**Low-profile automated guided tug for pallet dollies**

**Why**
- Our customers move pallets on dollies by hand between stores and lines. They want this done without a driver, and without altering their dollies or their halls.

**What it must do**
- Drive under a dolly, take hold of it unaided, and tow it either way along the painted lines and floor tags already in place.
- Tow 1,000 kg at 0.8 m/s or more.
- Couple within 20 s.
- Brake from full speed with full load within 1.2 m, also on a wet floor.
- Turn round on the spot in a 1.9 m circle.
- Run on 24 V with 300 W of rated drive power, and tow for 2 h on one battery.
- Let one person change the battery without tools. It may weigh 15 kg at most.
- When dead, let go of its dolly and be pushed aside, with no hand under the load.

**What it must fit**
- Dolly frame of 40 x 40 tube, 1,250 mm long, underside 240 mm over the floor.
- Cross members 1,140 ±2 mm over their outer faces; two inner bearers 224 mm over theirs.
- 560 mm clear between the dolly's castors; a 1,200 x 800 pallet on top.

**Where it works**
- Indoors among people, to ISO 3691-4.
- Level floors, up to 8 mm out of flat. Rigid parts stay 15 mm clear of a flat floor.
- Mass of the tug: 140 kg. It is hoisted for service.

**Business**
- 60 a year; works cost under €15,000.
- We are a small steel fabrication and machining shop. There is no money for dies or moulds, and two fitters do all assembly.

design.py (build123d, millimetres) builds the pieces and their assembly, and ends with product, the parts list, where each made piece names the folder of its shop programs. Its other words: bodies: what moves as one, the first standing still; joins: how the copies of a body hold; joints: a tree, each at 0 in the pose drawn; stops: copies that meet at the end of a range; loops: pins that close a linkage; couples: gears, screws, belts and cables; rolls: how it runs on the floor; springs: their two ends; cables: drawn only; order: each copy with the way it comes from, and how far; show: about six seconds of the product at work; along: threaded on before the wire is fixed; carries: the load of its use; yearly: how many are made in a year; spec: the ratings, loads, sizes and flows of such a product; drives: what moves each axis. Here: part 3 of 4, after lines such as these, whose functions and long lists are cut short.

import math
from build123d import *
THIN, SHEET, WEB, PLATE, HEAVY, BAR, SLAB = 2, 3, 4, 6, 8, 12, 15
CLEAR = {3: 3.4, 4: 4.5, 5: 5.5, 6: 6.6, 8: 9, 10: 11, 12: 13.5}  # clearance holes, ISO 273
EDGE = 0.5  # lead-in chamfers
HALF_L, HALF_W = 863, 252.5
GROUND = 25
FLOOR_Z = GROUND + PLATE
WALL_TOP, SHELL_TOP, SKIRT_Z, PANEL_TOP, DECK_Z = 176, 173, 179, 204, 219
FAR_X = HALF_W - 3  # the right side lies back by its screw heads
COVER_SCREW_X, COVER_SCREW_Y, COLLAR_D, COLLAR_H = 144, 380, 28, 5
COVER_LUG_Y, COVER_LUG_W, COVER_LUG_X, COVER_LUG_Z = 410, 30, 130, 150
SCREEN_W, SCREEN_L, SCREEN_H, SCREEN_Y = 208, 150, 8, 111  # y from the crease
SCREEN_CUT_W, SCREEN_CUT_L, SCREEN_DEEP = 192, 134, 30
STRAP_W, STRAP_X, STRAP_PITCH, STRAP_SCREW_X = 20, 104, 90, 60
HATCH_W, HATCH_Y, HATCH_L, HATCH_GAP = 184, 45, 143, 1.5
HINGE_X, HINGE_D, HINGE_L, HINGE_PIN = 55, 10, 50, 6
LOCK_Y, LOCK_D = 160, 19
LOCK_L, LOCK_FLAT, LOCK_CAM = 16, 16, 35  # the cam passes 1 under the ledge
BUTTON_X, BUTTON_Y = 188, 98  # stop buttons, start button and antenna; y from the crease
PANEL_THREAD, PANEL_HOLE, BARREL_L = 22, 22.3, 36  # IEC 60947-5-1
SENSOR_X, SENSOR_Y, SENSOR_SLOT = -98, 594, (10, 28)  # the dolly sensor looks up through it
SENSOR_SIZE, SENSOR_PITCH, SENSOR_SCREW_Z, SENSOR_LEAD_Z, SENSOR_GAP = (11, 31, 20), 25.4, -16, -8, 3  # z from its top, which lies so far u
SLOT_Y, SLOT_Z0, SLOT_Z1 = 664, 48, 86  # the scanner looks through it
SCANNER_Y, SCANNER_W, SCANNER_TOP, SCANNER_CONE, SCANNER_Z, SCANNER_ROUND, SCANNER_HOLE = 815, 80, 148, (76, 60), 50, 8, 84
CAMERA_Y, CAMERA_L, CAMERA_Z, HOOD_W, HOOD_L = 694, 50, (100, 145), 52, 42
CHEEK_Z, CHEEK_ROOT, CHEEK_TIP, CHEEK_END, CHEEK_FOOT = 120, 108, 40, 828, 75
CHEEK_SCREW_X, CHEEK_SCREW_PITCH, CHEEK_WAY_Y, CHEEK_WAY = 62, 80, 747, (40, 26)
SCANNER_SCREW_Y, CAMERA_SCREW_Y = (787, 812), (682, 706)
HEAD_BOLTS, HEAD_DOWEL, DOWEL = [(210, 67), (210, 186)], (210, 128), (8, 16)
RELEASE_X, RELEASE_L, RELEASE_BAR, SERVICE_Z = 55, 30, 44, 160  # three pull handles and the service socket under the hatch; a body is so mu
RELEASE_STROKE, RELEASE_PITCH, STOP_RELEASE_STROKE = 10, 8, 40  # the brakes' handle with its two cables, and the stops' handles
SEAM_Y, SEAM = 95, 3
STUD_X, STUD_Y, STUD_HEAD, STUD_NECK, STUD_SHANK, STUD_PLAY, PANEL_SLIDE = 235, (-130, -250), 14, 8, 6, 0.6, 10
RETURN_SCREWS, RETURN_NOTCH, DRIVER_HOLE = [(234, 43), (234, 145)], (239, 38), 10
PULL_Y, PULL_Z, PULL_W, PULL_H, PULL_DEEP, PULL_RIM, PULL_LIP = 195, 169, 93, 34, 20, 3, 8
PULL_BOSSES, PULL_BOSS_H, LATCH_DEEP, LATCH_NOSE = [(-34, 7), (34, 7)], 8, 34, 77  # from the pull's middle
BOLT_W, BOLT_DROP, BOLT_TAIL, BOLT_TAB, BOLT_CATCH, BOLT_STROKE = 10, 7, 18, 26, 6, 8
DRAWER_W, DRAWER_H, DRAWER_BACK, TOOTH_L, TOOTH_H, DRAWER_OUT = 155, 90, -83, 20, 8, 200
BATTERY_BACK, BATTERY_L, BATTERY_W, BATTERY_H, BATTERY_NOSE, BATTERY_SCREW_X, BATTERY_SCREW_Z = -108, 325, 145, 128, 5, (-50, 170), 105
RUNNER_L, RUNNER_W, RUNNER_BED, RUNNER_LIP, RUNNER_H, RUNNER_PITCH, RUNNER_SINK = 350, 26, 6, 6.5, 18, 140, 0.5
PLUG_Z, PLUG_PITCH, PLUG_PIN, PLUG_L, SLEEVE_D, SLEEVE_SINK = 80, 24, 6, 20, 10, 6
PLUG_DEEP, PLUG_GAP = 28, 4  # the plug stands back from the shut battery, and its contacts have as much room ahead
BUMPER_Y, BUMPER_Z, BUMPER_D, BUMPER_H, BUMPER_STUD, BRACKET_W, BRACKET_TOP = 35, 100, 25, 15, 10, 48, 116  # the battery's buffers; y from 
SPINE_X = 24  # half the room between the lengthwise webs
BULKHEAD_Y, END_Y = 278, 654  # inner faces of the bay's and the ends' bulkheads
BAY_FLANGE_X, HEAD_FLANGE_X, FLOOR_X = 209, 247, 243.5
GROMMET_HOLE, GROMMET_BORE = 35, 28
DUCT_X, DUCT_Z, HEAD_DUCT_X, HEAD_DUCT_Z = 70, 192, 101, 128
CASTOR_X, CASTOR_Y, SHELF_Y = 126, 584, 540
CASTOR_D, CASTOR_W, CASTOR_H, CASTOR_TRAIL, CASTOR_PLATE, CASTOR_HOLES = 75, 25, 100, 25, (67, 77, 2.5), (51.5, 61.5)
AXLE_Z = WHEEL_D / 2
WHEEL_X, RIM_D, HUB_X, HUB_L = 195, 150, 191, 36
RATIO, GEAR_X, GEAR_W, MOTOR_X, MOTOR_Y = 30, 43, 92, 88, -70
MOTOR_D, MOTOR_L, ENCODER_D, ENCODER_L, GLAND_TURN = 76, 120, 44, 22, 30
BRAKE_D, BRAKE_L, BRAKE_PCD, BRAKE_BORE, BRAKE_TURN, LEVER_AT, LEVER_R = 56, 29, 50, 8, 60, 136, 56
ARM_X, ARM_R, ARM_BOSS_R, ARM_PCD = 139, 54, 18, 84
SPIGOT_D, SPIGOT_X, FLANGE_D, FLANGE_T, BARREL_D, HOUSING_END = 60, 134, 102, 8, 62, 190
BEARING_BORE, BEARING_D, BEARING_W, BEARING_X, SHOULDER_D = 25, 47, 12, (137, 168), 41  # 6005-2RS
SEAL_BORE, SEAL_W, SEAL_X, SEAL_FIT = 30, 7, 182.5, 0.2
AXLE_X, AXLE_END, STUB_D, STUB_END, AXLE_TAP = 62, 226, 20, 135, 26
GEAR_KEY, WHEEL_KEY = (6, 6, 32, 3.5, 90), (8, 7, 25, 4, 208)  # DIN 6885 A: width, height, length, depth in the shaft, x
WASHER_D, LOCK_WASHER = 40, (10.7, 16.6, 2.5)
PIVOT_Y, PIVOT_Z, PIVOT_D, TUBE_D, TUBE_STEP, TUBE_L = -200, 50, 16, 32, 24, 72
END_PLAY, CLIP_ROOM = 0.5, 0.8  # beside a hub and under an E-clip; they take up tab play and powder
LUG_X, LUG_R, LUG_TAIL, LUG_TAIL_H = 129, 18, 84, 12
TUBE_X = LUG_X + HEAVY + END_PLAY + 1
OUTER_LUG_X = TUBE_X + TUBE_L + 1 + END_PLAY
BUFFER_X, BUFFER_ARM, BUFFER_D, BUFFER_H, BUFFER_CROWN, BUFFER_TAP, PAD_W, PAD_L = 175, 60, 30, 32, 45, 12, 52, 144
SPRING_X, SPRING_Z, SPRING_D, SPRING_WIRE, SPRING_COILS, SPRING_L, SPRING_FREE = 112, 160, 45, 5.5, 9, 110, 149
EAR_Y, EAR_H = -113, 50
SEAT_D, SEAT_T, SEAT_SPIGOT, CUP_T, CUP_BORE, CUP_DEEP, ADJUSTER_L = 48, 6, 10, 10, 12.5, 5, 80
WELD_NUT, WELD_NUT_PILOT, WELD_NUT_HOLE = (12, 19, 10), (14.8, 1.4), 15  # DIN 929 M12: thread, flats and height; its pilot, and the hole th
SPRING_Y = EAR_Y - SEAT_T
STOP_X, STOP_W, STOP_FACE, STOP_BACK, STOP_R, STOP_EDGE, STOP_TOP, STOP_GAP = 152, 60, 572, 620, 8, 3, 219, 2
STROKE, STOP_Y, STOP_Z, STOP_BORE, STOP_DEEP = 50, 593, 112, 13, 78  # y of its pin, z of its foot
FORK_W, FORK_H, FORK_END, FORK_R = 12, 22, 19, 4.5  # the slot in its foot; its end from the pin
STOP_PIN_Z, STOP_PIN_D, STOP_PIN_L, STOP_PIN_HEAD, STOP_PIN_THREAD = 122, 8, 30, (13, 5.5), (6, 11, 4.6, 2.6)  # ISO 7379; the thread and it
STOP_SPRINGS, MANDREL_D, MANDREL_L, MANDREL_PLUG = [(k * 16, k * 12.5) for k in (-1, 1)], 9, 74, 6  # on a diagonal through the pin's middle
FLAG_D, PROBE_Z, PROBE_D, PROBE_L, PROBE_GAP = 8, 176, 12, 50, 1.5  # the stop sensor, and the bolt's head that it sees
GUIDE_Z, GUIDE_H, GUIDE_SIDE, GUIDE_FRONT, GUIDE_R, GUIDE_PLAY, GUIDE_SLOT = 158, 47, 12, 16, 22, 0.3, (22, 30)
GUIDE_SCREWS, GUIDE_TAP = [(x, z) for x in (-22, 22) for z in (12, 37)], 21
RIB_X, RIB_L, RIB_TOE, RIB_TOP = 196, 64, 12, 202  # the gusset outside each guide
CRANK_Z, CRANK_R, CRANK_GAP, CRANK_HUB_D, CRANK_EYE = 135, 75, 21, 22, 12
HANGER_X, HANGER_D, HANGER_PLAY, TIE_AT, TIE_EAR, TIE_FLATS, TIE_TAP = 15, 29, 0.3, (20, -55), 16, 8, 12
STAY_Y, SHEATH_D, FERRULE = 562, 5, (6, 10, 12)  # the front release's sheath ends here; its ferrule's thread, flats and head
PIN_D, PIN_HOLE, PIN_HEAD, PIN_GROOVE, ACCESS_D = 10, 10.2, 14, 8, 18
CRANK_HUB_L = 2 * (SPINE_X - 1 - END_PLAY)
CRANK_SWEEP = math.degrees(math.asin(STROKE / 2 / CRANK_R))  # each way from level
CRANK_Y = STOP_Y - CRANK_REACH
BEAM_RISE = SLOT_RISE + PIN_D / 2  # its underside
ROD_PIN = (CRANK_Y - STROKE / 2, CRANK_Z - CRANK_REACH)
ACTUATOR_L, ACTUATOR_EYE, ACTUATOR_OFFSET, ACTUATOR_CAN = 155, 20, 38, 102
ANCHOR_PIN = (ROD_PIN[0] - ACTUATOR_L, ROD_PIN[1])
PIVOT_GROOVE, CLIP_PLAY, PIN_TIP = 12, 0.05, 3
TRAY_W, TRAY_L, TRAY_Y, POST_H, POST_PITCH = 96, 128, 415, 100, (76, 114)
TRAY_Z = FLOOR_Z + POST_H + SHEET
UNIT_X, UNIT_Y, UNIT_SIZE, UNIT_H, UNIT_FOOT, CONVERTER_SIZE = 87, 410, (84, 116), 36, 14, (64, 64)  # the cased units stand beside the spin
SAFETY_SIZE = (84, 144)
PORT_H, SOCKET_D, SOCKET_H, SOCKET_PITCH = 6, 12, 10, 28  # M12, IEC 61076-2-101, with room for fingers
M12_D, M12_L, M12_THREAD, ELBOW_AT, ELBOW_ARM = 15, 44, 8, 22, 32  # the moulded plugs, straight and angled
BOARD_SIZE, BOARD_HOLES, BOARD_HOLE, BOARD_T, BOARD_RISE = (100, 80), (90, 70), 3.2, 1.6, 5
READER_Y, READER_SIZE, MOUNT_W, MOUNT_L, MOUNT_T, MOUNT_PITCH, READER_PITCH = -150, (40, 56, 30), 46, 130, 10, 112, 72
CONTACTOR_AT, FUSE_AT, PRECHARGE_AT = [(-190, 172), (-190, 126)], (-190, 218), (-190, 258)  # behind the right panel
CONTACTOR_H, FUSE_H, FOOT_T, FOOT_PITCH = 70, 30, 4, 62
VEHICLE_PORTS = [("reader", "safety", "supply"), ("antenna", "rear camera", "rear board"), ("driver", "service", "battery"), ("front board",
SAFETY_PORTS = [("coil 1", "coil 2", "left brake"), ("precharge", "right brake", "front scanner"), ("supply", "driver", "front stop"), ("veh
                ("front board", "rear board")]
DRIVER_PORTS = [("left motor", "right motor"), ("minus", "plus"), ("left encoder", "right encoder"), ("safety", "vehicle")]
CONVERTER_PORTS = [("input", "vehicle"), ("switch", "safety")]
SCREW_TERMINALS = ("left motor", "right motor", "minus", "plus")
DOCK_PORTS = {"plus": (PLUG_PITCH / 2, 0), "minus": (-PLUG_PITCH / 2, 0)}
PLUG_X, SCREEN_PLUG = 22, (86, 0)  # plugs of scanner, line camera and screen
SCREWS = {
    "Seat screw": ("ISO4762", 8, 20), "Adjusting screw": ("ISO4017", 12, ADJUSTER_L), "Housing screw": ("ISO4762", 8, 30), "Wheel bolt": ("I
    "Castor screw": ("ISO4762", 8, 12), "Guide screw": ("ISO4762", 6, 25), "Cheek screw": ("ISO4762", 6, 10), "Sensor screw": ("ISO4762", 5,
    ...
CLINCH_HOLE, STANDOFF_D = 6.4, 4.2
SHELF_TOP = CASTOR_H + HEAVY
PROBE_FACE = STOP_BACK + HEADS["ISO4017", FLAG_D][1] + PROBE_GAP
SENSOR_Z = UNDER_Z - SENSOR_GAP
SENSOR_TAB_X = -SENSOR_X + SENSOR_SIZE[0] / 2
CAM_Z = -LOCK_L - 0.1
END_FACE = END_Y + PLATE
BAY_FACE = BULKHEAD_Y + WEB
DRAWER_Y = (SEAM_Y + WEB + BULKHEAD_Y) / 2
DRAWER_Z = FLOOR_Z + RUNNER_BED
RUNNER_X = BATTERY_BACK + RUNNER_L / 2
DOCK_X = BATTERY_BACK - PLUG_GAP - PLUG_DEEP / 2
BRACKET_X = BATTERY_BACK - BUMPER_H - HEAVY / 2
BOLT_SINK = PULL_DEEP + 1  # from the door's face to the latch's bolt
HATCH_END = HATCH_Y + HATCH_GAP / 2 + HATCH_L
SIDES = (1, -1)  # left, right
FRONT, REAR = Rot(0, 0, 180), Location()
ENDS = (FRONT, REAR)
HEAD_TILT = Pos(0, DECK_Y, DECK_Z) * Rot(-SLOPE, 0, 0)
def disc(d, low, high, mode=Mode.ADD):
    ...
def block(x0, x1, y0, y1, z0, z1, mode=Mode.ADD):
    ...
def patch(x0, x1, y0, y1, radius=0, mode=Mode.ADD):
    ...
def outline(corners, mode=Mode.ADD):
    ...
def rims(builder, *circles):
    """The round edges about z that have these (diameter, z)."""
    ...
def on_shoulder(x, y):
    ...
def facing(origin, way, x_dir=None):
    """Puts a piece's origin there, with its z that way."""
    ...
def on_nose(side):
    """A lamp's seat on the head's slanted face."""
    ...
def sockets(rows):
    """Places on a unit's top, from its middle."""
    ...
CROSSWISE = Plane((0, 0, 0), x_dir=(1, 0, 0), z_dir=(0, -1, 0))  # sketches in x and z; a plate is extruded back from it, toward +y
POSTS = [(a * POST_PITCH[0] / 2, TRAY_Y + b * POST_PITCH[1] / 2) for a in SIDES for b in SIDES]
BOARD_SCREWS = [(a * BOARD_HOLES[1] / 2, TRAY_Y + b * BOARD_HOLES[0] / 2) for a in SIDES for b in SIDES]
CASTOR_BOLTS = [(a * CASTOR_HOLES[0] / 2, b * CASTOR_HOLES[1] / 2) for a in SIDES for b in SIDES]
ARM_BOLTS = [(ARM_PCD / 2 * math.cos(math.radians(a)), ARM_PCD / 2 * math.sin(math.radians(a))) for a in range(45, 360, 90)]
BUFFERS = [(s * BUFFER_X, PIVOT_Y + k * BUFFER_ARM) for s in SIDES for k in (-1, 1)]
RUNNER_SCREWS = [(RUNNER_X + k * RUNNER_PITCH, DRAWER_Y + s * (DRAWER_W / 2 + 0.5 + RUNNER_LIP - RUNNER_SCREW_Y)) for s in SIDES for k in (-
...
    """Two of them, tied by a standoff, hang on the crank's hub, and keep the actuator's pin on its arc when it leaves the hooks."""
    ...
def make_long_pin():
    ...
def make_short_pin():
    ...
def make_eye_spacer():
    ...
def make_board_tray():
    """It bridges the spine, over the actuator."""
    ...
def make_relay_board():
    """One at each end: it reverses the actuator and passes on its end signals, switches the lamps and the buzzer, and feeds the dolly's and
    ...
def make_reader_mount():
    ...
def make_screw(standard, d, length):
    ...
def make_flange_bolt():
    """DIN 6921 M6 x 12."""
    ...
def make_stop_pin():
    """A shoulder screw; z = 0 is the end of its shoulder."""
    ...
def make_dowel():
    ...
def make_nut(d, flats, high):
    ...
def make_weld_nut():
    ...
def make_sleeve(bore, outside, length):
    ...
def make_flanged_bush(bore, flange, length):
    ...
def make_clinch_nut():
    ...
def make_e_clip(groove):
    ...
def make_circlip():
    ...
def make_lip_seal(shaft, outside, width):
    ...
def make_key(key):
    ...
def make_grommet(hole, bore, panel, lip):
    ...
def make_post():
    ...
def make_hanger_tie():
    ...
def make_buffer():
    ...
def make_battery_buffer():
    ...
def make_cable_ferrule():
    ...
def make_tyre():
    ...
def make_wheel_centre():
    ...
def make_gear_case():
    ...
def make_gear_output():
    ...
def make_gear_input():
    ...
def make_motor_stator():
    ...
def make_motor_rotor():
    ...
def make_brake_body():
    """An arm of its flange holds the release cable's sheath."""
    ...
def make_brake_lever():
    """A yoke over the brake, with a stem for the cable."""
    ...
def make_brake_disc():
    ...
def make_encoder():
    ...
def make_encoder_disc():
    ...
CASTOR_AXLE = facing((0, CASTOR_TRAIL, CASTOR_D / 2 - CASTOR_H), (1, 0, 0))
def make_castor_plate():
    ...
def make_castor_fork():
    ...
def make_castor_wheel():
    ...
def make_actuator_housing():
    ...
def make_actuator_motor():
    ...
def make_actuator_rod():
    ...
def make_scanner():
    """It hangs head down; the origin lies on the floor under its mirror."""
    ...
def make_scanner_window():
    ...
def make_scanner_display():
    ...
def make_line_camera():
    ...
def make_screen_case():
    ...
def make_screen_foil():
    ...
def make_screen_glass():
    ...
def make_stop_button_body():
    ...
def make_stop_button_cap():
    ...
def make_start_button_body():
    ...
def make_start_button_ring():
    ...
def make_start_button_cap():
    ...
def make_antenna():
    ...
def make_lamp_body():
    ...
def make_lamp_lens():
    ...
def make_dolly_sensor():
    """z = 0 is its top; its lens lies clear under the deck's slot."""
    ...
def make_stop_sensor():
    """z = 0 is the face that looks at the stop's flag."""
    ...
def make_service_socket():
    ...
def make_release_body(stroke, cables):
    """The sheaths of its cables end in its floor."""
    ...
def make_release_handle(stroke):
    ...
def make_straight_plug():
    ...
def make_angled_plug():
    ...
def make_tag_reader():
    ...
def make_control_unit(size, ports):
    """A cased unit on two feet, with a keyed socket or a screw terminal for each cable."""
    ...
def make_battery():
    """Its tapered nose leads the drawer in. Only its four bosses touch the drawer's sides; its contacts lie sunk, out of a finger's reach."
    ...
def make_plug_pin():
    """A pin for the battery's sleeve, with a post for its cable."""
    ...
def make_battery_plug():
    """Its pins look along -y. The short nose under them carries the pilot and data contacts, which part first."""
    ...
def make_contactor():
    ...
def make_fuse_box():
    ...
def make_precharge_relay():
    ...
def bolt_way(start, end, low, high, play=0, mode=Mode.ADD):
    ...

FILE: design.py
def make_pull():
    """z = 0 is the door's face."""
    w, h = PULL_W - 2 * PULL_RIM, PULL_H - 2 * PULL_RIM
    with BuildPart() as pull:
        with BuildSketch():
            RectangleRounded(PULL_W, PULL_H, 2)
        extrude(amount=1)
        block(-w / 2, w / 2, -h / 2, h / 2, -PULL_DEEP, 0)
        block(1.5 - w / 2, w / 2 - 1.5, 1.5 - h / 2, h / 2 - 1.5, 1.5 - PULL_DEEP, 1, Mode.SUBTRACT)
        block(-w / 2, w / 2, h / 2 - PULL_LIP, h / 2, -1, 1)  # the fingers hook behind it
        bolt_way(BOLT_TAB - BOLT_STROKE, BOLT_TAB + 4, -PULL_DEEP, 1.5 - PULL_DEEP, 0.3, Mode.SUBTRACT)
        with Locations(*PULL_BOSSES):
            disc(9, -PULL_DEEP - PULL_BOSS_H, -PULL_DEEP)
            disc(4, -PULL_DEEP - PULL_BOSS_H, -PULL_DEEP, Mode.SUBTRACT)
    return pull.part


def make_latch_case():
    """It is screwed to the pull from behind, and so clamps the door."""
    w, h = PULL_W / 2 - PULL_RIM + EDGE, PULL_H / 2 - PULL_RIM + EDGE
    with BuildPart() as case:
        block(-w - 3, w + 3, -h - 3, h + 3, -LATCH_DEEP, -THIN)
        bolt_way(0, LATCH_NOSE, -LATCH_DEEP, 3 - BOLT_SINK, 3)
        block(-w, w, -h, h, -PULL_DEEP - EDGE, 0, Mode.SUBTRACT)
        bolt_way(BOLT_TAIL - BOLT_STROKE, LATCH_NOSE, -BOLT_SINK - BOLT_W - 0.1, 0.1 - BOLT_SINK, 0.1, Mode.SUBTRACT)
        bolt_way(BOLT_TAB - BOLT_STROKE, BOLT_TAB + 4, -BOLT_SINK, 0, 0.1, Mode.SUBTRACT)
        with Locations(*PULL_BOSSES):
            disc(9.5, -PULL_DEEP - PULL_BOSS_H - 1, 0, Mode.SUBTRACT)
            Hole(CLEAR[4] / 2)
    return case.part


def make_latch_bolt():
    """A finger slides it by the tab in the pull; its bevel lets the drawer slam shut."""
    tip, low = BULKHEAD_Y + BOLT_CATCH - PULL_Y, -BOLT_SINK - BOLT_W
    with BuildPart() as bolt:
        with BuildSketch(CROSSWISE.offset(BOLT_DROP)):
            outline([(BOLT_TAIL, low), (tip - BOLT_CATCH - 1, low), (tip, -BOLT_SINK - 1), (tip, -BOLT_SINK), (BOLT_TAIL, -BOLT_SINK)])
        extrude(amount=BOLT_W / 2, both=True)
        bolt_way(BOLT_TAB, BOLT_TAB + 4, -BOLT_SINK, -5)
    return bolt.part


def make_hinge_half(pin):
    """The barrel runs from the joint along +z; the pin's half carries the pin, the other is bored for it."""
    with BuildPart() as half:
        disc(HINGE_D, 0.1, HINGE_L / 2)
        fillet(rims(half, (HINGE_D, HINGE_L / 2)), 3.5)
        if pin:
            disc(HINGE_PIN, -18, 0.1)
        else:
            disc(HINGE_PIN + 0.1, 0, 19, Mode.SUBTRACT)
    return half.part


def make_lock_barrel():
    with BuildPart() as lock:
        disc(LOCK_D, -LOCK_L, 0)
        block(-LOCK_FLAT / 2, LOCK_FLAT / 2, -LOCK_D, LOCK_D, -LOCK_L, 0, Mode.INTERSECT)
        disc(LOCK_D + 6, 0, 4)
        chamfer(rims(lock, (LOCK_D + 6, 4)), 1)
        Hole(6.55)
    return lock.part


def make_lock_plug():
    with BuildPart() as plug:
        disc(13, CAM_Z, 4)
        block(-3, 3, -3, 3, CAM_Z - THIN + 0.2, CAM_Z)  # the square that drives the cam
        block(-1.1, 1.1, -3.9, 3.9, -4, 4, Mode.SUBTRACT)
        disc(4, CAM_Z - THIN, CAM_Z + 6, Mode.SUBTRACT)
    return plug.part


def make_lock_cam():
    with BuildPart() as cam:
        with BuildSketch(Plane.XY.offset(CAM_Z)):
            patch(-8, 8, -8, LOCK_CAM, 5)
            Rectangle(6.1, 6.1, mode=Mode.SUBTRACT)
        extrude(amount=-THIN)
    return cam.part


# Where the pieces stand

def lengthwise(side, x, thick):
    """Place of a plate that is drawn in y and z and has its inner face at x."""
    return Pos(x if side > 0 else -x - thick, 0, 0)


def corners(place):
    """Four places, from a function of the side at the rear end: front right, front left, rear left, rear right."""
    return [end * place(side) for end in ENDS for side in SIDES]


def upright(x, y, z, way=1):
    return facing((x, y, z), (0, 0, way))


FLIP = Rot(180, 0, 0)
DECK = Pos(0, 0, DECK_Z)
TOPS = [end * HEAD_TILT for end in ENDS]
AXLES = [facing((0, 0, AXLE_Z), (s, 0, 0)) for s in SIDES]
PIVOTS = [facing((0, PIVOT_Y, PIVOT_Z), (s, 0, 0)) for s in SIDES]
MOTORS, BRAKES = ([facing((s * MOTOR_X, MOTOR_Y, AXLE_Z), (0, -1, 0)) * Rot(0, 0, s * turn) for s in SIDES] for turn in (GLAND_TURN, BRAKE_TURN))
SPRINGS = [facing((s * SPRING_X, 0, SPRING_Z), (0, -1, 0)) for s in SIDES]  # z is the distance ahead of the axle
CUP_BACK = SPRING_L + CUP_T - SPRING_Y
CASTORS = [Pos(x * CASTOR_X, y * CASTOR_Y, CASTOR_H) for y in (-1, 1) for x in SIDES]
STOPS = corners(lambda s: Pos(s * STOP_X, STOP_Y, 0))
STOP_PINS = [at * facing((FORK_W / 2, 0, STOP_PIN_Z), (-1, 0, 0)) for at in STOPS]
MANDRELS = [end * Pos(s * (STOP_X + x), STOP_Y + y, SHELF_TOP) for end in ENDS for s in SIDES for x, y in STOP_SPRINGS]
PROBES = corners(lambda s: facing((s * STOP_X, 0, PROBE_Z), (0, 1, 0)))  # z is the distance from the tug's middle
CRANK_DOWN = Pos(0, CRANK_Y, CRANK_Z) * Rot(-CRANK_SWEEP, 0, 0)
CRANKS = [end * facing((0, CRANK_Y, CRANK_Z), (1, 0, 0)) for end in ENDS]
TIES = [end * CRANK_DOWN * facing((0, *TIE_AT), (1, 0, 0)) for end in ENDS]
ACTUATORS = [end * facing((0, *ANCHOR_PIN), (0, 1, 0), (0, 0, -1)) for end in ENDS]
LONG_PINS = [end * facing((-SPINE_X - WEB, *at), (1, 0, 0)) for end in ENDS for at in ((CRANK_Y, CRANK_Z), ANCHOR_PIN)]
SHORT_PINS = [end * facing((-HANGER_X - SHEET, *ROD_PIN), (1, 0, 0), (0, 0, 1)) for end in ENDS]
LAMPS = corners(on_nose)
STOP_BUTTONS = [top * on_shoulder(BUTTON_X, BUTTON_Y) for top in TOPS]
START_BUTTON, ANTENNA = [top * on_shoulder(-BUTTON_X, BUTTON_Y) for top in TOPS]
SENSORS = [end * Pos(SENSOR_X, SENSOR_Y, SENSOR_Z) for end in ENDS]
RELEASE, SERVICE, *STOP_RELEASES = (facing((x, END_FACE, z), (0, 1, 0)) for x, z in ((-RELEASE_X, DUCT_Z), (0, SERVICE_Z), (RELEASE_X, DUCT_Z), (0, DUCT_Z)))
STAY = FRONT * facing((0, STAY_Y + PLATE, DUCT_Z), (0, 1, 0))
SCANNER_PLUG = facing((PLUG_X, SCANNER_Y - SCANNER_W / 2 - SOCKET_H + M12_THREAD, CHEEK_Z), (0, -1, 0))
CAMERA_PLUG = facing((-PLUG_X, CAMERA_Y + CAMERA_L / 2 + SOCKET_H - M12_THREAD, CHEEK_Z), (0, 1, 0), (-1, 0, 0))
SCREEN = TOPS[0] * Pos(0, SCREEN_Y, 0)
LOCK = TOPS[1] * Pos(0, LOCK_Y, 0)
HINGES = [TOPS[1] * facing((s * HINGE_X, HATCH_Y, HINGE_D / 2), (s, 0, 0)) for s in SIDES]
COLLARS = [DECK * on_shoulder(COVER_SCREW_X, s * COVER_SCREW_Y) for s in SIDES]
DRAWER = Pos(0, DRAWER_Y, DRAWER_Z)
DOCK = Pos(DOCK_X, DRAWER_Y, FLOOR_Z) * Rot(0, 0, 90)
PULL = facing((HALF_W, PULL_Y, PULL_Z), (1, 0, 0))
RUNNERS = [Pos(RUNNER_X, DRAWER_Y, FLOOR_Z) * turn * Pos(0, -DRAWER_W / 2 - 0.5 - RUNNER_LIP, 0) for turn in ENDS]
LOGIC = [FRONT * Pos(-UNIT_X, UNIT_Y, FLOOR_Z), REAR * Pos(UNIT_X, UNIT_Y, FLOOR_Z)]  # signals on the left side
DRIVER, CONVERTER = FRONT * Pos(UNIT_X, UNIT_Y, FLOOR_Z), REAR * Pos(-UNIT_X, UNIT_Y, FLOOR_Z)  # power on the right
UNITS = [(LOGIC[0], VEHICLE_PORTS), (LOGIC[1], SAFETY_PORTS), (DRIVER, DRIVER_PORTS), (CONVERTER, CONVERTER_PORTS)]
UNIT_PLUGS = [at * Pos(x, y, UNIT_H + SOCKET_H - M12_THREAD) for at, rows in UNITS for name, (x, y) in sockets(rows).items() if name not in SCREW_TERMINALS]
BOARDS = [end * Pos(0, TRAY_Y, TRAY_Z + BOARD_RISE) * Rot(0, 0, 90) for end in ENDS]
READER = Pos(0, READER_Y, FLOOR_Z + MOUNT_T)

if __name__ == "__main__":
    end_bulkhead, bay_web, waist_web, waist_wall, shelf = make_end_bulkhead(), make_bay_web(), make_waist_web(), make_waist_wall(), make_castor_shelf()
    pivot_lug, cover_lug, weld_nut = make_pivot_lug(), make_cover_lug(), make_weld_nut()
    head_shell, guard, head_lug, cheek, head_skirt = make_head_shell(), make_guard_plate(), make_head_lug(), make_scanner_cheek(), make_head_skirt()

    guard_rim, strap, collar, runner = make_guard_rim(), make_screen_strap(), make_screw_collar(), make_runner()
    arm, ear, pad, tube, pivot_pin = make_swing_arm(), make_spring_ear(), make_buffer_pad(), make_pivot_tube(), make_pivot_pin()
    seat, cup, spring, buffer = make_spring_seat(), make_spring_cup(), make_spring(), make_buffer()
    housing, axle, seal_ring, washer = make_bearing_housing(), make_axle(), make_seal_ring(), make_wheel_washer()
    inner_ring, outer_ring = make_sleeve(BEARING_BORE, 32, BEARING_W), make_sleeve(32.2, BEARING_D, BEARING_W)
    circlip, seal, gear_key, wheel_key = make_circlip(), make_lip_seal(SEAL_BORE, BEARING_D + SEAL_FIT, SEAL_W), make_key(GEAR_KEY), make_key(WHEEL_KEY)
    tyre, centre, gear_case, gear_output, gear_input = make_tyre(), make_wheel_centre(), make_gear_case(), make_gear_output(), make_gear_input()
    stator, rotor, brake, brake_disc, encoder, code_disc = make_motor_stator(), make_motor_rotor(), make_brake_body(), make_brake_disc(), make_encoder(), make_encoder_disc()
    castor_plate, castor_fork, castor_wheel = make_castor_plate(), make_castor_fork(), make_castor_wheel()
    stop, stop_spring, stop_pin, beam, guide = make_stop(), make_stop_spring(), make_stop_pin(), make_lift_beam(), make_guide_block()
    lift_arm, horn, gusset, bracket, battery_buffer = make_lift_arm(), make_release_horn(), make_guide_gusset(), make_buffer_bracket(), make_battery_buffer()
    hanger, tie, release_body, release_handle = make_pin_hanger(), make_hanger_tie(), make_release_body(STOP_RELEASE_STROKE, 1), make_release_handle(STOP_RELEASE_STROKE)
    mandrel, stud, hold_down, sensor_tab, tray, brake_lever = make_spring_mandrel(), make_panel_stud(), make_hold_down(), make_sensor_tab(), make_board_tray(), make_brake_lever()
    probe, dowel, flange_bolt, straight_plug, angled_plug = make_stop_sensor(), make_dowel(), make_flange_bolt(), make_straight_plug(), make_angled_plug()
    crank_cheek, crank_hub, long_pin, short_pin, spacer = make_crank_cheek(), make_crank_hub(), make_long_pin(), make_short_pin(), make_eye_spacer()
    actuator, actuator_motor, actuator_rod = make_actuator_housing(), make_actuator_motor(), make_actuator_rod()
    pivot_bush, crank_bush = make_flanged_bush(PIVOT_D, 24, 17), make_flanged_bush(PIN_D, 18, 12)
    pivot_clip, pin_clip, clinch_nut = make_e_clip(PIVOT_GROOVE), make_e_clip(PIN_GROOVE), make_clinch_nut()
    scanner, scanner_window, scanner_display, camera = make_scanner(), make_scanner_window(), make_scanner_display(), make_line_camera()
    lamp, lens, button, button_cap, sensor = make_lamp_body(), make_lamp_lens(), make_stop_button_body(), make_stop_button_cap(), make_dolly_sensor()
    panel_nut, sensor_nut, adjuster_nut = make_nut(PANEL_THREAD, 27, 5), make_nut(PROBE_D, 17, 4), make_nut(12, 18, 6)
    hinge_pin, hinge_eye, contactor, board = make_hinge_half(True), make_hinge_half(False), make_contactor(), make_relay_board()
    post, standoff, lock_washer = make_post(), make_sleeve(3, STANDOFF_D, SHEET + BOARD_RISE), make_sleeve(*LOCK_WASHER)
    bay_grommet, head_grommet = make_grommet(GROMMET_HOLE, GROMMET_BORE, WEB, 3), make_grommet(GROMMET_HOLE, GROMMET_BORE, PLATE, 2.2)
    plug_pin, contact = make_plug_pin(), make_sleeve(PLUG_PIN + 0.02, SLEEVE_D, PLUG_L + PLUG_GAP + 1 - SLEEVE_SINK)
    screw = {name: make_screw(*size) for name, size in SCREWS.items()}
    wall_z, shelf_z = (GROUND + WALL_TOP) / 2, CASTOR_H + HEAVY / 2
    mirrored = lambda s: Rot(0, 90 - 90 * s, 0)  # turns a piece over for the other side
    assembly = Compound(children=[
        Pos(0, 0, GROUND) * make_floor_plate(),  # Floor plate-1
        Pos(0, -BAY_FACE, 0) * make_front_bulkhead(),  # Front bulkhead-1
        Pos(0, SEAM_Y, 0) * make_middle_bulkhead(),  # Middle bulkhead-1
        Pos(0, BULKHEAD_Y, 0) * make_rear_bulkhead(),  # Rear bulkhead-1
        *[end * Pos(0, END_Y, 0) * end_bulkhead for end in ENDS],  # End bulkhead
        *[lengthwise(s, SPINE_X, WEB) * bay_web for s in SIDES],  # Bay web
        *[at * waist_web for at in corners(lambda s: lengthwise(s, SPINE_X, WEB))],  # Waist web
        *[at * waist_wall for at in corners(lambda s: Pos(0, 0, wall_z) * mirrored(s))],  # Waist wall
        *[at * shelf for at in corners(lambda s: Pos(0, 0, shelf_z) * mirrored(s))],  # Castor shelf
        lengthwise(-1, FLOOR_X, WEB) * make_side_rail(),  # Side rail-1
        *[Pos(0, PIVOT_Y, 0) * lengthwise(s, x, HEAVY) * pivot_lug for s in SIDES for x in (LUG_X, OUTER_LUG_X)],  # Pivot lug
        *[Pos(0, s * COVER_LUG_Y, 0) * cover_lug for s in SIDES],  # Cover lug
        *[at * Pos(0, 0, BAY_FACE) * weld_nut for at in SPRINGS],  # Weld nut
        *[at * mandrel for at in MANDRELS],  # Spring mandrel
        *[at * gusset for at in corners(lambda s: lengthwise(s, RIB_X, PLATE))],  # Guide gusset
        *[end * Pos(0, SENSOR_Y, 0) * lengthwise(-1, SENSOR_TAB_X, WEB) * sensor_tab for end in ENDS],  # Sensor tab
        FRONT * Pos(0, STAY_Y, 0) * make_cable_stay(),  # Cable stay-1
        *[Pos(BRACKET_X, y, 0) * Rot(0, 0, 90 - 90 * way) * bracket for y, way in BRACKETS],  # Buffer bracket
        *[Pos(STUD_X, y, GROUND) * stud for y in STUD_Y],  # Panel stud
        *[Pos(0, y, 0) * hold_down for y in (SEAM_Y + WEB, BULKHEAD_Y - SLAB)],  # Hold-down
        *[at * dowel for at in corners(lambda s: facing((s * HEAD_DOWEL[0], END_Y, HEAD_DOWEL[1]), (0, 1, 0)))],  # Head dowel
        *[facing((x, y, DUCT_Z), (0, 1, 0)) * bay_grommet for y in BULKHEAD_YS for x in DUCTS],  # Bay grommet
        *[at * head_grommet for at in corners(lambda s: facing((s * HEAD_DUCT_X, END_Y, HEAD_DUCT_Z), (0, 1, 0)))],  # Head grommet

        *[lengthwise(s, ARM_X, HEAVY) * arm for s in SIDES],  # Swing arm
        *[Pos(s * SPRING_X, EAR_Y, SPRING_Z) * ear for s in SIDES],  # Spring ear
        *[Pos(s * (ARM_X + HEAVY + PAD_W / 2), PIVOT_Y, PIVOT_Z + TUBE_D / 2) * pad for s in SIDES],  # Buffer pad
        *[at * Pos(0, 0, TUBE_X) * tube for at in PIVOTS],  # Pivot tube
        *[at * place * pivot_bush for at in PIVOTS for place in (Pos(0, 0, TUBE_X) * FLIP, Pos(0, 0, TUBE_X + TUBE_L))],  # Pivot bush
        *[at * Pos(0, 0, OUTER_LUG_X + HEAVY) * FLIP * pivot_pin for at in PIVOTS],  # Pivot pin
        *[facing((s * (LUG_X - CLIP_ROOM), PIVOT_Y, PIVOT_Z), (-s, 0, 0), (0, 0, -1)) * pivot_clip for s in SIDES],  # Pivot clip
        *[Pos(x, y, FLOOR_Z) * buffer for x, y in BUFFERS],  # Buffer
        *[upright(x, y, GROUND, -1) * screw["Buffer screw"] for x, y in BUFFERS],  # Buffer screw
        *[at * Pos(0, 0, -EAR_Y) * seat for at in SPRINGS],  # Spring seat
        *[at * Pos(0, 0, -EAR_Y - HEAVY) * FLIP * screw["Seat screw"] for at in SPRINGS],  # Seat screw
        *[at * Pos(0, 0, -SPRING_Y) * spring for at in SPRINGS],  # Spring
        *[at * Pos(0, 0, CUP_BACK) * FLIP * cup for at in SPRINGS],  # Spring cup
        *[at * Pos(0, 0, CUP_BACK - CUP_DEEP + ADJUSTER_L) * screw["Adjusting screw"] for at in SPRINGS],  # Adjusting screw
        *[at * Pos(0, 0, BAY_FACE + WELD_NUT[2]) * adjuster_nut for at in SPRINGS],  # Adjusting nut

        *[at * housing for at in AXLES],  # Bearing housing
        *[at * Pos(x, y, ARM_X + HEAVY + FLANGE_T) * screw["Housing screw"] for at in AXLES for x, y in ARM_BOLTS],  # Housing screw
        *[at * axle for at in AXLES],  # Axle
        *[at * Pos(0, 0, x) * inner_ring for at in AXLES for x in BEARING_X],  # Bearing inner ring
        *[at * Pos(0, 0, x) * outer_ring for at in AXLES for x in BEARING_X],  # Bearing outer ring
        *[at * Pos(0, 0, BEARING_X[1] + BEARING_W) * circlip for at in AXLES],  # Circlip
        *[at * Pos(0, 0, SEAL_X + SEAL_W) * FLIP * seal for at in AXLES],  # Shaft seal
        *[at * seal_ring for at in AXLES],  # Seal ring
        *[at * key_seat(GEAR_KEY, STUB_D).location * gear_key for at in AXLES],  # Gear key
        *[at * key_seat(WHEEL_KEY, BEARING_BORE).location * wheel_key for at in AXLES],  # Wheel key
        *[at * centre for at in AXLES],  # Wheel centre
        *[at * tyre for at in AXLES],  # Tyre
        *[at * Pos(0, 0, HUB_X + HUB_L) * washer for at in AXLES],  # Wheel washer
        *[at * Pos(0, 0, HUB_X + HUB_L + HEAVY) * lock_washer for at in AXLES],  # Lock washer
        *[at * Pos(0, 0, HUB_X + HUB_L + HEAVY + LOCK_WASHER[2]) * screw["Wheel bolt"] for at in AXLES],  # Wheel bolt
        *[at * gear_case for at in AXLES],  # Gear case
        *[at * gear_output for at in AXLES],  # Gear output
        *[at * gear_input for at in MOTORS],  # Gear input
        *[at * stator for at in MOTORS],  # Motor stator
        *[at * rotor for at in MOTORS],  # Motor rotor
        *[at * brake for at in BRAKES],  # Brake body
        *[at * brake_lever for at in BRAKES],  # Brake lever
        *[at * brake_disc for at in MOTORS],  # Brake disc
        *[at * encoder for at in MOTORS],  # Encoder
        *[at * code_disc for at in MOTORS],  # Encoder disc
        RELEASE * make_release_body(RELEASE_STROKE, 2),  # Release body-1
        RELEASE * make_release_handle(RELEASE_STROKE),  # Release handle-1
        *[at * release_body for at in STOP_RELEASES],  # Stop release body
        *[at * release_handle for at in STOP_RELEASES],  # Stop release handle
        STAY * make_cable_ferrule(),  # Cable ferrule-1
        SERVICE * make_service_socket(),  # Service socket-1

        *[at * castor_plate for at in CASTORS],  # Castor plate
        *[at * castor_fork for at in CASTORS],  # Castor fork
        *[at * CASTOR_AXLE * castor_wheel for at in CASTORS],  # Castor wheel
        *[at * upright(x, y, -CASTOR_PLATE[2], -1) * screw["Castor screw"] for at in CASTORS for x, y in CASTOR_BOLTS],  # Castor screw

        *[at * Pos(0, 0, GUIDE_Z) * guide for at in STOPS],  # Guide block
        *[at * facing((x, END_FACE - STOP_Y, GUIDE_Z + z), (0, 1, 0)) * screw["Guide screw"] for at in STOPS for x, z in GUIDE_SCREWS],  # Guide screw
        *[at * Pos(0, 0, STOP_Z) * stop for at in STOPS],  # Stop
        *[at * stop_pin for at in STOP_PINS],  # Stop pin
        *[at * facing((0, STOP_BACK - STOP_Y, STOP_PIN_Z), (0, 1, 0)) * screw["Stop flag"] for at in STOPS],  # Stop flag
        *[at * stop_spring for at in MANDRELS],  # Stop spring
        *[at * Pos(0, 0, PROBE_FACE) * probe for at in PROBES],  # Stop sensor
        *[at * place * sensor_nut for at in PROBES for place in (Pos(0, 0, END_FACE), Pos(0, 0, END_Y) * FLIP)],  # Sensor nut
        *[end * CRANK_DOWN * Pos(0, 0, BEAM_RISE) * beam for end in ENDS],  # Lift beam
        *[at * lift_arm for at in corners(lambda s: CRANK_DOWN * Pos(s * STOP_X, 0, 0))],  # Lift arm
        *[end * CRANK_DOWN * horn for end in ENDS],  # Release horn
        *[at * crank_hub for at in CRANKS],  # Crank hub
        *[at * crank_cheek for at in corners(lambda s: CRANK_DOWN * lengthwise(s, CRANK_GAP / 2, WEB))],  # Crank cheek
        *[at * turn * Pos(0, 0, CRANK_HUB_L / 2) * crank_bush for at in CRANKS for turn in (Location(), FLIP)],  # Crank bush
        *[at * hanger for at in corners(lambda s: CRANK_DOWN * lengthwise(s, HANGER_X, SHEET))],  # Pin hanger
        *[at * Pos(0, 0, -HANGER_X) * tie for at in TIES],  # Hanger tie
        *[at * turn * Pos(0, 0, HANGER_X + SHEET) * screw["Tie screw"] for at in TIES for turn in (Location(), FLIP)],  # Tie screw
        *[at * long_pin for at in LONG_PINS],  # Long pin
        *[at * Pos(0, 0, 2 * (SPINE_X + WEB) + CLIP_ROOM) * pin_clip for at in LONG_PINS],  # Long pin clip
        *[at * short_pin for at in SHORT_PINS],  # Short pin
        *[at * Pos(0, 0, 2 * (HANGER_X + SHEET) + CLIP_ROOM) * pin_clip for at in SHORT_PINS],  # Short pin clip
        *[at * spacer for at in corners(lambda s: facing((s * SPINE_X, *ANCHOR_PIN), (-s, 0, 0)))],  # Eye spacer
        *[at * actuator for at in ACTUATORS],  # Actuator housing
        *[at * Pos(-ACTUATOR_OFFSET, 0, 0) * actuator_motor for at in ACTUATORS],  # Actuator motor
        *[at * actuator_rod for at in ACTUATORS],  # Actuator rod
        *[at * sensor for at in SENSORS],  # Dolly sensor
        *[at * facing((SENSOR_SIZE[0] / 2, s * SENSOR_PITCH / 2, SENSOR_SCREW_Z), (1, 0, 0)) * screw["Tab screw"] for at in SENSORS for s in SIDES],  # Tab screw

        *[at * cheek for at in corners(lambda s: Pos(0, 0, CHEEK_Z) * mirrored(s))],  # Scanner cheek
        *[end * facing((s * CHEEK_SCREW_X, END_FACE + SHEET, CHEEK_Z + k * CHEEK_SCREW_PITCH / 2), (0, 1, 0)) * screw["Cheek screw"] for end in ENDS for s in SIDES for k in SIDES],  # Cheek screw
        *[end * Pos(0, SCANNER_Y, 0) * scanner for end in ENDS],  # Scanner
        *[end * Pos(0, SCANNER_Y, 0) * scanner_window for end in ENDS],  # Scanner window
        *[end * Pos(0, SCANNER_Y, 0) * scanner_display for end in ENDS],  # Scanner display
        *[end * Pos(0, CAMERA_Y, 0) * camera for end in ENDS],  # Line camera
        *[end * at * angled_plug for end in ENDS for at in (SCANNER_PLUG, CAMERA_PLUG)],  # Angled plug
        *[end * facing((s * (SCANNER_W / 2 + SHEET), y, CHEEK_Z), (s, 0, 0)) * screw["Sensor screw"] for end in ENDS for s in SIDES for y in (*SCANNER_SCREW_Y, *CAMERA_SCREW_Y)],  # Sensor screw
        *[end * head_shell for end in ENDS],  # Head shell
        *[end * Pos(0, 0, SLOT_Z0) * guard for end in ENDS],  # Guard plate
        *[end * guard_rim for end in ENDS],  # Guard rim
        *[at * head_lug for at in corners(lambda s: Pos(0, END_FACE + PLATE / 2, 0) * Rot(0, 0, 90 - 90 * s))],  # Head lug
        *[end * facing((s * x, END_FACE + PLATE, z), (0, 1, 0)) * flange_bolt for end in ENDS for s in SIDES for x, z in HEAD_BOLTS],  # Head bolt
        *[at * lamp for at in LAMPS],  # Lamp body
        *[at * lens for at in LAMPS],  # Lamp lens
        *[at * Pos(0, 0, -wall) * FLIP * panel_nut for wall, places in ((SHEET, (*LAMPS, *STOP_BUTTONS, START_BUTTON, ANTENNA)), (PLATE, (RELEASE, SERVICE, *STOP_RELEASES))) for at in places],  # Panel nut

        Pos(0, READER_Y, FLOOR_Z) * make_reader_mount(),  # Reader mount-1
        *[Pos(x, y, FLOOR_Z + MOUNT_T) * screw["Mount screw"] for x, y in MOUNT_SCREWS],  # Mount screw
        READER * make_tag_reader(),  # Tag reader-1
        *[READER * Pos(0, s * READER_PITCH / 2, FOOT_T) * screw["Reader screw"] for s in SIDES],  # Reader screw
        *[end * Pos(x, y, FLOOR_Z) * post for end in ENDS for x, y in POSTS],  # Post
        *[end * Pos(0, 0, TRAY_Z) * tray for end in ENDS],  # Board tray
        *[end * Pos(x, y, TRAY_Z) * screw["Tray screw"] for end in ENDS for x, y in POSTS],  # Tray screw
        LOGIC[0] * make_control_unit(UNIT_SIZE, VEHICLE_PORTS),  # Vehicle controller-1
        LOGIC[1] * make_control_unit(SAFETY_SIZE, SAFETY_PORTS),  # Safety controller-1
        DRIVER * make_control_unit(UNIT_SIZE, DRIVER_PORTS),  # Motor controller-1
        CONVERTER * make_control_unit(CONVERTER_SIZE, CONVERTER_PORTS),  # Converter-1
        *[at * straight_plug for at in UNIT_PLUGS],  # Straight plug
        *[end * Pos(x, y, TRAY_Z - SHEET) * standoff for end in ENDS for x, y in BOARD_SCREWS],  # Standoff
        *[at * board for at in BOARDS],  # Relay board
        *[end * Pos(x, y, TRAY_Z + BOARD_RISE + BOARD_T) * screw["Board screw"] for end in ENDS for x, y in BOARD_SCREWS],  # Board screw
        *[Pos(x, y, FLOOR_Z) * contactor for x, y in CONTACTOR_AT],  # Contactor
        Pos(*FUSE_AT, FLOOR_Z) * make_fuse_box(),  # Fuse box-1
        Pos(*PRECHARGE_AT, FLOOR_Z) * make_precharge_relay(),  # Precharge relay-1
        DOCK * make_battery_plug(),  # Battery plug-1
        *[DOCK * Pos(x, y, 0) * plug_pin for x, y in DOCK_PORTS.values()],  # Plug pin
        *[Pos(x, y, FLOOR_Z + FOOT_T) * screw["Foot screw"] for x, y in FOOT_SCREWS + UNIT_SCREWS],  # Foot screw

        *[facing((BRACKET_X + HEAVY / 2, y + way * BUMPER_Y, BUMPER_Z), (1, 0, 0)) * battery_buffer for y, way in BRACKETS],  # Battery buffer
        *[at * runner for at in RUNNERS],  # Runner
        *[Pos(x, y, DRAWER_Z - RUNNER_SINK) * screw["Runner screw"] for x, y in RUNNER_SCREWS],  # Runner screw
        DRAWER * make_battery_drawer(),  # Battery drawer-1
        Location() * make_battery_door(),  # Battery door-1
        PULL * make_pull(),  # Pull-1
        PULL * make_latch_case(),  # Latch case-1
        PULL * make_latch_bolt(),  # Latch bolt-1
        *[PULL * upright(x, y, -LATCH_DEEP, -1) * screw["Latch screw"] for x, y in PULL_BOSSES],  # Latch screw
        DRAWER * Pos(0, 0, THIN) * make_battery(),  # Battery-1
        *[facing((BATTERY_BACK + SLEEVE_SINK, DRAWER_Y + s * PLUG_PITCH / 2, PLUG_Z), (1, 0, 0)) * contact for s in SIDES],  # Battery contact
        *[facing((x, DRAWER_Y + s * DRAWER_W / 2, BATTERY_SCREW_Z), (0, s, 0)) * screw["Battery screw"] for s in SIDES for x in BATTERY_SCREW_X],  # Battery screw

        Location() * make_left_panel(),  # Left panel-1
        Rot(0, 0, 180) * make_right_panel(),  # Right panel-1
        *[facing((x, SEAM_Y - THIN, z), (0, -1, 0)) * clinch_nut for x, z in RETURN_SCREWS],  # Clinch nut
        *[facing((x, SEAM_Y + WEB, z), (0, 1, 0)) * screw["Return screw"] for x, z in RETURN_SCREWS],  # Return screw
        *[facing((-FAR_X, y, z), (-1, 0, 0)) * screw["Rail screw"] for y, z in PANEL_SCREWS + SKIRT_SCREWS],  # Rail screw

        DECK * make_deck(),  # Deck-1
        TOPS[0] * make_front_top(),  # Front top-1
        TOPS[1] * make_rear_top(),  # Rear top-1
        Location() * make_left_front_skirt(),  # Left front skirt-1
        Location() * make_left_rear_skirt(),  # Left rear skirt-1
        Rot(0, 0, 180) * make_right_skirt(),  # Right skirt-1
        *[end * head_skirt for end in ENDS],  # Head skirt
        *[at * collar for at in COLLARS],  # Screw collar
        *[at * Pos(0, 0, COLLAR_H) * screw["Cover screw"] for at in COLLARS],  # Cover screw
        TOPS[1] * make_hatch(),  # Hatch-1
        TOPS[1] * Pos(0, HATCH_END + 2, -SHEET) * make_hatch_ledge(),  # Hatch ledge-1
        *[at * hinge_pin for at in HINGES],  # Hinge pin
        *[at * FLIP * hinge_eye for at in HINGES],  # Hinge eye
        LOCK * make_lock_barrel(),  # Lock barrel-1
        LOCK * make_lock_plug(),  # Lock plug-1
        LOCK * make_lock_cam(),  # Lock cam-1
        LOCK * upright(0, 0, CAM_Z - THIN, -1) * screw["Cam screw"],  # Cam screw-1
        LOCK * Pos(0, 0, -SHEET) * FLIP * make_nut(LOCK_D, 22, 3),  # Lock nut-1
        SCREEN * make_screen_case(),  # Screen case-1
        SCREEN * make_screen_foil(),  # Screen foil-1
        SCREEN * make_screen_glass(),  # Screen glass-1
        *[SCREEN * Pos(0, s * STRAP_PITCH / 2, 0) * strap for s in SIDES],  # Screen strap
        *[SCREEN * upright(k * STRAP_SCREW_X, s * STRAP_PITCH / 2, -SCREEN_DEEP - THIN, -1) * screw["Screen screw"] for s in SIDES for k in SIDES],  # Screen screw
        *[at * button for at in STOP_BUTTONS],  # Stop button
        *[at * button_cap for at in STOP_BUTTONS],  # Stop button cap

        START_BUTTON * make_start_button_body(),  # Start button-1
        START_BUTTON * make_start_button_ring(),  # Start button ring-1
        START_BUTTON * make_start_button_cap(),  # Start button cap-1
        ANTENNA * make_antenna(),  # Antenna-1
    ])


# The product

def of(name, *numbers):
    return [f"{name}-{n}" for n in numbers]


def share(name, count, k):
    """The k-th lot of count copies, k from 0."""
    return of(name, *range(k * count + 1, (k + 1) * count + 1))


def each(k, *names):
    """One copy of each name: the k-th, from 0."""
    return [f"{name}-{k + 1}" for name in names]


def spot(place, x=0, y=0, z=0):
    return (place * Pos(x, y, z)).position


def axis(place, x=0, y=0, z=1):
    return spot(place, x, y, z) - spot(place)


def made(material, finish, *names):
    return {name: {"folder": name.lower().replace(" ", "_").replace("-", "_"), "material": material, "finish": finish} for name in names}


def bought(what, material, finish, grams, *threads, **more):
    return {"bought": what, "material": material, "finish": finish, "grams": grams, **({"threads": list(threads)} if threads else {}), **more}


def thread(d, pitch, start, way, length, male=False):
    return {"male": male, "d": d, "pitch": pitch, "from": list(start), "to": [a + b * length for a, b in zip(start, way)]}


STEEL, BLACK, GREEN, ZINC = "mild steel S235", "#1c1d1f paint", "#12b04a paint", "zinc steel"
ABOVE, BELOW, ORIGIN = (0, 0, 1), (0, 0, -1), (0, 0, 0)
GEAR_MOTOR = "gear motor 24 V 150 W 3000 rpm with helical-bevel gearbox 30:1, hollow shaft 20, spring brake set to 0.8 N m with monitored hand release, and safe encoder 1000 lines"
DRIVE_WHEEL = "drive wheel 180 x 80, solid rubber on cast iron, bore 25 H7 with keyway"
CASTOR = "swivel castor, top plate 77 x 67, 75 x 25 polyurethane on ball bearings, 75 kg"
ACTUATOR = "electric linear actuator 24 V, 1300 N, 7 mm/s, stroke 50, with end switches, end signals and overload cut-out"
SCANNER = "safety laser scanner 24 V, 270 degrees, PL d, 4 field sets"
TOUCH_SCREEN = "colour touch screen 5.7 inch, 24 V"
STOP_BUTTON = "emergency stop palm button 22 mm, low dome, latching, 2 NC"
START = "latching push button 22 mm, 1 NO, with ring lamp 24 V"
LAMP = "LED signal lamp 50 mm, 24 V 2 W, green"
BATTERY = "LiFePO4 battery pack 24 V 36 Ah with protection board, thermistor, CAN, pilot interlock and sunk handle"
PACK_PLUG = "floating blind-mate battery plug 2 x 50 A with pilot and data contacts"
LATCH, BRAKE_RELEASE = "sprung slam latch for a flush pull, bolt 10 x 10, stroke 8", "pull handle M22 for two Bowden cables, stroke 10, locks by a twist"
STOP_RELEASE = "pull handle M22 for one Bowden cable, stroke 40, locks by a twist"
HINGE, CAM_LOCK = "weld-on aluminium bullet hinge 10 x 50 with stainless pin", "cam lock 19 x 16, keyed alike"
NECK = thread(PANEL_THREAD, 1.5, ORIGIN, BELOW, BARREL_L - PORT_H, True)


def socket_thread(start, way):
    return thread(SOCKET_D, 1, start, way, SOCKET_H, True)


def unit_threads(rows):
    return [socket_thread((x, y, UNIT_H), ABOVE) for name, (x, y) in sockets(rows).items() if name not in SCREW_TERMINALS]


def cheek_threads(places, middle):
    return [thread(5, 0.8, (s * SCANNER_W / 2, y - middle, CHEEK_Z), (-s, 0, 0), 9) for s in SIDES for y in places]


pieces = {
    **made(STEEL, BLACK, "Floor plate", "Front bulkhead", "Middle bulkhead", "Rear bulkhead", "Bay web", "Waist web", "Waist wall", "Castor shelf",
           "Side rail", "Pivot lug", "Cover lug", "Hold-down", "Spring mandrel", "Panel stud", "Sensor tab",
           "Guide gusset", "Cable stay", "Buffer bracket"),
    **made("structural steel S355", BLACK, "End bulkhead"),
    **made(STEEL, GREEN, "Left panel", "Right panel", "Battery door", "Battery drawer"),
    **made(STEEL, ZINC, "Scanner cheek", "Screen strap", "Spring ear", "Pivot tube", "Crank hub", "Pin hanger"),
    **made("structural steel S355", ZINC, "Swing arm", "Buffer pad", "Wheel washer", "Lift beam", "Lift arm", "Release horn", "Crank cheek"),
    **made("steel C45", ZINC, "Pivot pin", "Long pin", "Short pin"),
    **made("steel C45", "steel", "Axle", "Seal ring"),
    **made("steel C45", "blackened steel", "Stop"),
    **made("free-cutting steel 11SMnPb30", ZINC, "Spring seat", "Spring cup"),
    **made("aluminium 6061-T6", "aluminium", "Bearing housing"),
    **made("aluminium 6061-T6", BLACK, "Screw collar", "Hatch ledge"),
    **made("aluminium 5052-H32", BLACK, "Head shell", "Guard plate", "Guard rim", "Head lug", "Deck", "Front top", "Rear top", "Left front skirt",
           "Left rear skirt", "Right skirt", "Head skirt", "Hatch"),
    **made("aluminium 5052-H32", "aluminium", "Board tray"),
    **made("acetal (POM)", "white plastic", "Runner", "Reader mount", "Eye spacer", "Guide block"),
    **made("spring steel", "blue paint", "Spring"),
    **made("spring steel", "steel", "Stop spring"),
    **made("FR4", "green", "Relay board"),
    **{name: {"bought": f"{standard} M{d}x{length}"} for name, (standard, d, length) in SCREWS.items()},
    "Cover screw": {"bought": "ISO10642 M6x14", "finish": "blackened steel"},
    "Head bolt": bought("hex flange bolt M6 x 12, class 8.8, DIN 6921", "steel, class 8.8", "blackened steel", 7.5, thread(6, 1, (0, 0, -2), BELOW, 10, True)),
    "Stop pin": bought("shoulder screw 8 x 30, M6, ISO 7379, 12.9", "alloy steel 12.9", "blackened steel", 19,
                       thread(STOP_PIN_THREAD[0], 1, (0, 0, -STOP_PIN_THREAD[3]), BELOW, STOP_PIN_THREAD[1] - STOP_PIN_THREAD[3], True)),
    "Head dowel": {"bought": "ISO2338 8x16"},
    "Adjusting nut": {"bought": "ISO4035 M12"},
    "Clinch nut": {"bought": "CLINCH M5"},
    "Standoff": {"bought": "STANDOFF M3x8"},
    "Pivot clip": {"bought": "DIN6799 12"},
    "Long pin clip": {"bought": "DIN6799 8"},
    "Short pin clip": {"bought": "DIN6799 8"},
    "Bearing inner ring": {"bought": "BEARING 6005"},
    "Bearing outer ring": {"bought": "BEARING 6005"},
    "Weld nut": bought("weld nut DIN 929 M12", STEEL, BLACK, 14, thread(WELD_NUT[0], 1.75, (0, 0, -WELD_NUT_PILOT[1]), ABOVE, WELD_NUT_PILOT[1] + WELD_NUT[2])),
    "Panel nut": bought("panel nut M22 x 1.5", "brass", "nickel", 10, thread(PANEL_THREAD, 1.5, ORIGIN, ABOVE, 5)),
    "Sensor nut": bought("panel nut M12 x 1", "brass", "nickel", 4, thread(PROBE_D, 1, ORIGIN, ABOVE, 4)),
    "Lock nut": bought("panel nut M19 x 1", ZINC, ZINC, 3, thread(LOCK_D, 1, ORIGIN, ABOVE, 3)),
    "Post": bought("hexagon standoff M5 x 100, male and female", ZINC, ZINC, 43, thread(5, 0.8, ORIGIN, BELOW, PLATE, True), thread(5, 0.8, (0, 0, POST_H), BELOW, 10)),
    "Hanger tie": bought("hexagon standoff M5 x 30, female-female, 8 across flats, brass", "brass", "brass", 11,
                         thread(5, 0.8, ORIGIN, ABOVE, TIE_TAP), thread(5, 0.8, (0, 0, 2 * HANGER_X), BELOW, TIE_TAP)),
    "Bay grommet": bought("rubber grommet 35 x 28, 4 mm panel", "rubber", "black rubber", 6, flexible=True),
    "Head grommet": bought("rubber grommet 35 x 28, 6 mm panel", "rubber", "black rubber", 7, flexible=True),
    "Lock washer": bought("wedge-locking washer pair M10", "hardened steel", ZINC, 2),
    "Buffer": bought("bump stop 30 x 32, 90 Shore A, tapped M8", "polyurethane rubber", "black rubber", 35, thread(8, 1.25, ORIGIN, ABOVE, BUFFER_TAP)),
    "Battery buffer": bought("bump stop 25 x 15, 90 Shore A, stud M6 x 10", "polyurethane rubber", "black rubber", 18, thread(6, 1, ORIGIN, BELOW, BUMPER_STUD, True)),
    "Pivot bush": bought("flanged composite bush 16 x 18 x 17, flange 24", "steel strip with bronze and PTFE lining", "bronze", 8),
    "Crank bush": bought("flanged composite bush 10 x 12 x 12, flange 18", "steel strip with bronze and PTFE lining", "bronze", 4),
    "Shaft seal": bought("rotary shaft seal 30 x 47 x 7, type AS, nbr", "rubber NBR", "black rubber", 16),
    "Circlip": bought("internal circlip DIN 472 47 x 1.75", "spring steel", "blackened steel", 7, flexible=True),
    "Gear key": bought("parallel key DIN 6885 A 6 x 6 x 32", "steel C45", "steel", 9),
    "Wheel key": bought("parallel key DIN 6885 A 8 x 7 x 25", "steel C45", "steel", 10),
    "Tyre": bought(DRIVE_WHEEL, "rubber NR", "black rubber", 720),
    "Wheel centre": bought(DRIVE_WHEEL, "cast iron", "grey paint", 2300),
    "Gear case": bought(GEAR_MOTOR, "aluminium", "aluminium", 1500, *[thread(8, 1.25, (x, y, ARM_X), BELOW, 17) for x, y in ARM_BOLTS]),
    "Gear output": bought(GEAR_MOTOR, "hardened steel", "steel", 750),
    "Gear input": bought(GEAR_MOTOR, "hardened steel", "steel", 100),
    "Motor stator": bought(GEAR_MOTOR, "steel", "black paint", 1500),
    "Motor rotor": bought(GEAR_MOTOR, "steel and copper", "copper", 900),
    "Brake body": bought(GEAR_MOTOR, "steel", ZINC, 330),
    "Brake lever": bought(GEAR_MOTOR, "steel", ZINC, 25),
    "Brake disc": bought(GEAR_MOTOR, "steel with linings", "dark grey", 30),
    "Encoder": bought(GEAR_MOTOR, "PA6-GF30", "black plastic", 45),
    "Encoder disc": bought(GEAR_MOTOR, "stainless steel", "steel", 5),
    "Castor plate": bought(CASTOR, ZINC, ZINC, 153),
    "Castor fork": bought(CASTOR, ZINC, ZINC, 194),
    "Castor wheel": bought(CASTOR, "polyurethane", "#b5482a plastic", 87),
    "Actuator housing": bought(ACTUATOR, "aluminium and zinc", "aluminium", 400),
    "Actuator motor": bought(ACTUATOR, "steel", "black paint", 273),
    "Actuator rod": bought(ACTUATOR, "stainless steel", "chrome", 217),
    "Scanner": bought(SCANNER, "aluminium", "#e6c300 paint", 650, *cheek_threads(SCANNER_SCREW_Y, SCANNER_Y), socket_thread((PLUG_X, -SCANNER_W / 2, CHEEK_Z), (0, -1, 0))),
    "Scanner window": bought(SCANNER, "PC", "#242426 plastic", 140),
    "Scanner display": bought(SCANNER, "PC", "#55585c plastic", 10),
    "Line camera": bought("optical line camera 24 V 3 W with ring light and shroud", "aluminium", "black paint", 260, *cheek_threads(CAMERA_SCREW_Y, CAMERA_Y),
                          socket_thread((-PLUG_X, CAMERA_L / 2, CHEEK_Z), (0, 1, 0))),
    "Screen case": bought(TOUCH_SCREEN, "aluminium", "aluminium", 620,
                          *[thread(4, 0.7, (a * STRAP_SCREW_X, b * STRAP_PITCH / 2, -SCREEN_DEEP), ABOVE, 8) for a in SIDES for b in SIDES]),
    "Screen foil": bought(TOUCH_SCREEN, "PET", "#3a3c3f plastic", 24),
    "Screen glass": bought(TOUCH_SCREEN, "glass", "#9a9e9f plastic", 25),
    "Stop button": bought(STOP_BUTTON, "PA6-GF30", "black plastic", 60, NECK),
    "Stop button cap": bought(STOP_BUTTON, "PC", "#e8392b plastic", 25),
    "Start button": bought(START, "stainless steel", "stainless steel", 90, NECK),
    "Start button ring": bought(START, "PC", "#c9a25a plastic", 15),
    "Start button cap": bought(START, "stainless steel", "stainless steel", 40),
    "Antenna": bought("Wi-Fi dome antenna 88 mm, stud M22", "ASA", "#3a3c3f plastic", 120, NECK),
    "Lamp body": bought(LAMP, "PC", "black plastic", 40, NECK),
    "Lamp lens": bought(LAMP, "PC", "#2dff8c plastic", 20),
    "Dolly sensor": bought("diffuse photoelectric sensor 11 x 31 x 20, 24 V, background suppression, two antivalent PNP outputs", "PBT-GF30", "black plastic", 15),
    "Stop sensor": bought("inductive sensor M12, 24 V, flush, range 3 mm, PNP normally open", "brass", "nickel", 25, thread(PROBE_D, 1, ORIGIN, ABOVE, PROBE_L, True)),
    "Service socket": bought("Ethernet panel socket 22 mm with cap", "PA6-GF30", "black plastic", 25, NECK),
    "Release body": bought(BRAKE_RELEASE, "steel", ZINC, 90, thread(PANEL_THREAD, 1.5, ORIGIN, BELOW, RELEASE_L + RELEASE_STROKE, True)),
    "Release handle": bought(BRAKE_RELEASE, "steel", "#b02a20 paint", 60),
    "Stop release body": bought(STOP_RELEASE, "steel", ZINC, 125, thread(PANEL_THREAD, 1.5, ORIGIN, BELOW, RELEASE_L + STOP_RELEASE_STROKE, True)),
    "Stop release handle": bought(STOP_RELEASE, "steel", "#e6c300 paint", 75),
    "Cable ferrule": bought("Bowden cable ferrule M6 for a 5 mm sheath", "brass", "nickel", 8, thread(FERRULE[0], 1, ORIGIN, BELOW, PLATE + 2, True)),
    "Straight plug": bought("moulded cable plug M12, straight", "TPU", "black plastic", 12, thread(SOCKET_D, 1, ORIGIN, ABOVE, M12_THREAD)),
    "Angled plug": bought("moulded cable plug M12, angled", "TPU", "black plastic", 14, thread(SOCKET_D, 1, ORIGIN, ABOVE, M12_THREAD)),
    "Tag reader": bought("RFID reader 13.56 MHz, 24 V 2 W, flush in metal, range 60 mm", "PBT-GF30", "#e6c300 plastic", 130),
    "Vehicle controller": bought("vehicle controller 24 V 8 W with CAN, Ethernet and Wi-Fi", "aluminium", "#2b5fa8 paint", 380, *unit_threads(VEHICLE_PORTS)),
    "Safety controller": bought("safety controller 24 V 4 W, PL e, 32 inputs, 16 outputs of 0.5 A", "PC", "#e6c300 plastic", 420, *unit_threads(SAFETY_PORTS)),
    "Motor controller": bought("two-channel motor controller 24 V, 2 x 20 A peak, with safe torque off and safe speed monitor", "aluminium", "black anodised aluminium", 550,
                               *unit_threads(DRIVER_PORTS)),
    "Converter": bought("DC/DC converter 18 to 36 V in, 24 V 8 A out, switched on by a dry contact", "aluminium", "aluminium", 220, *unit_threads(CONVERTER_PORTS)),
    "Contactor": bought("contactor 50 A, coil 24 V 3 W, with mirror contact", "PA6-GF30", "black plastic", 190),
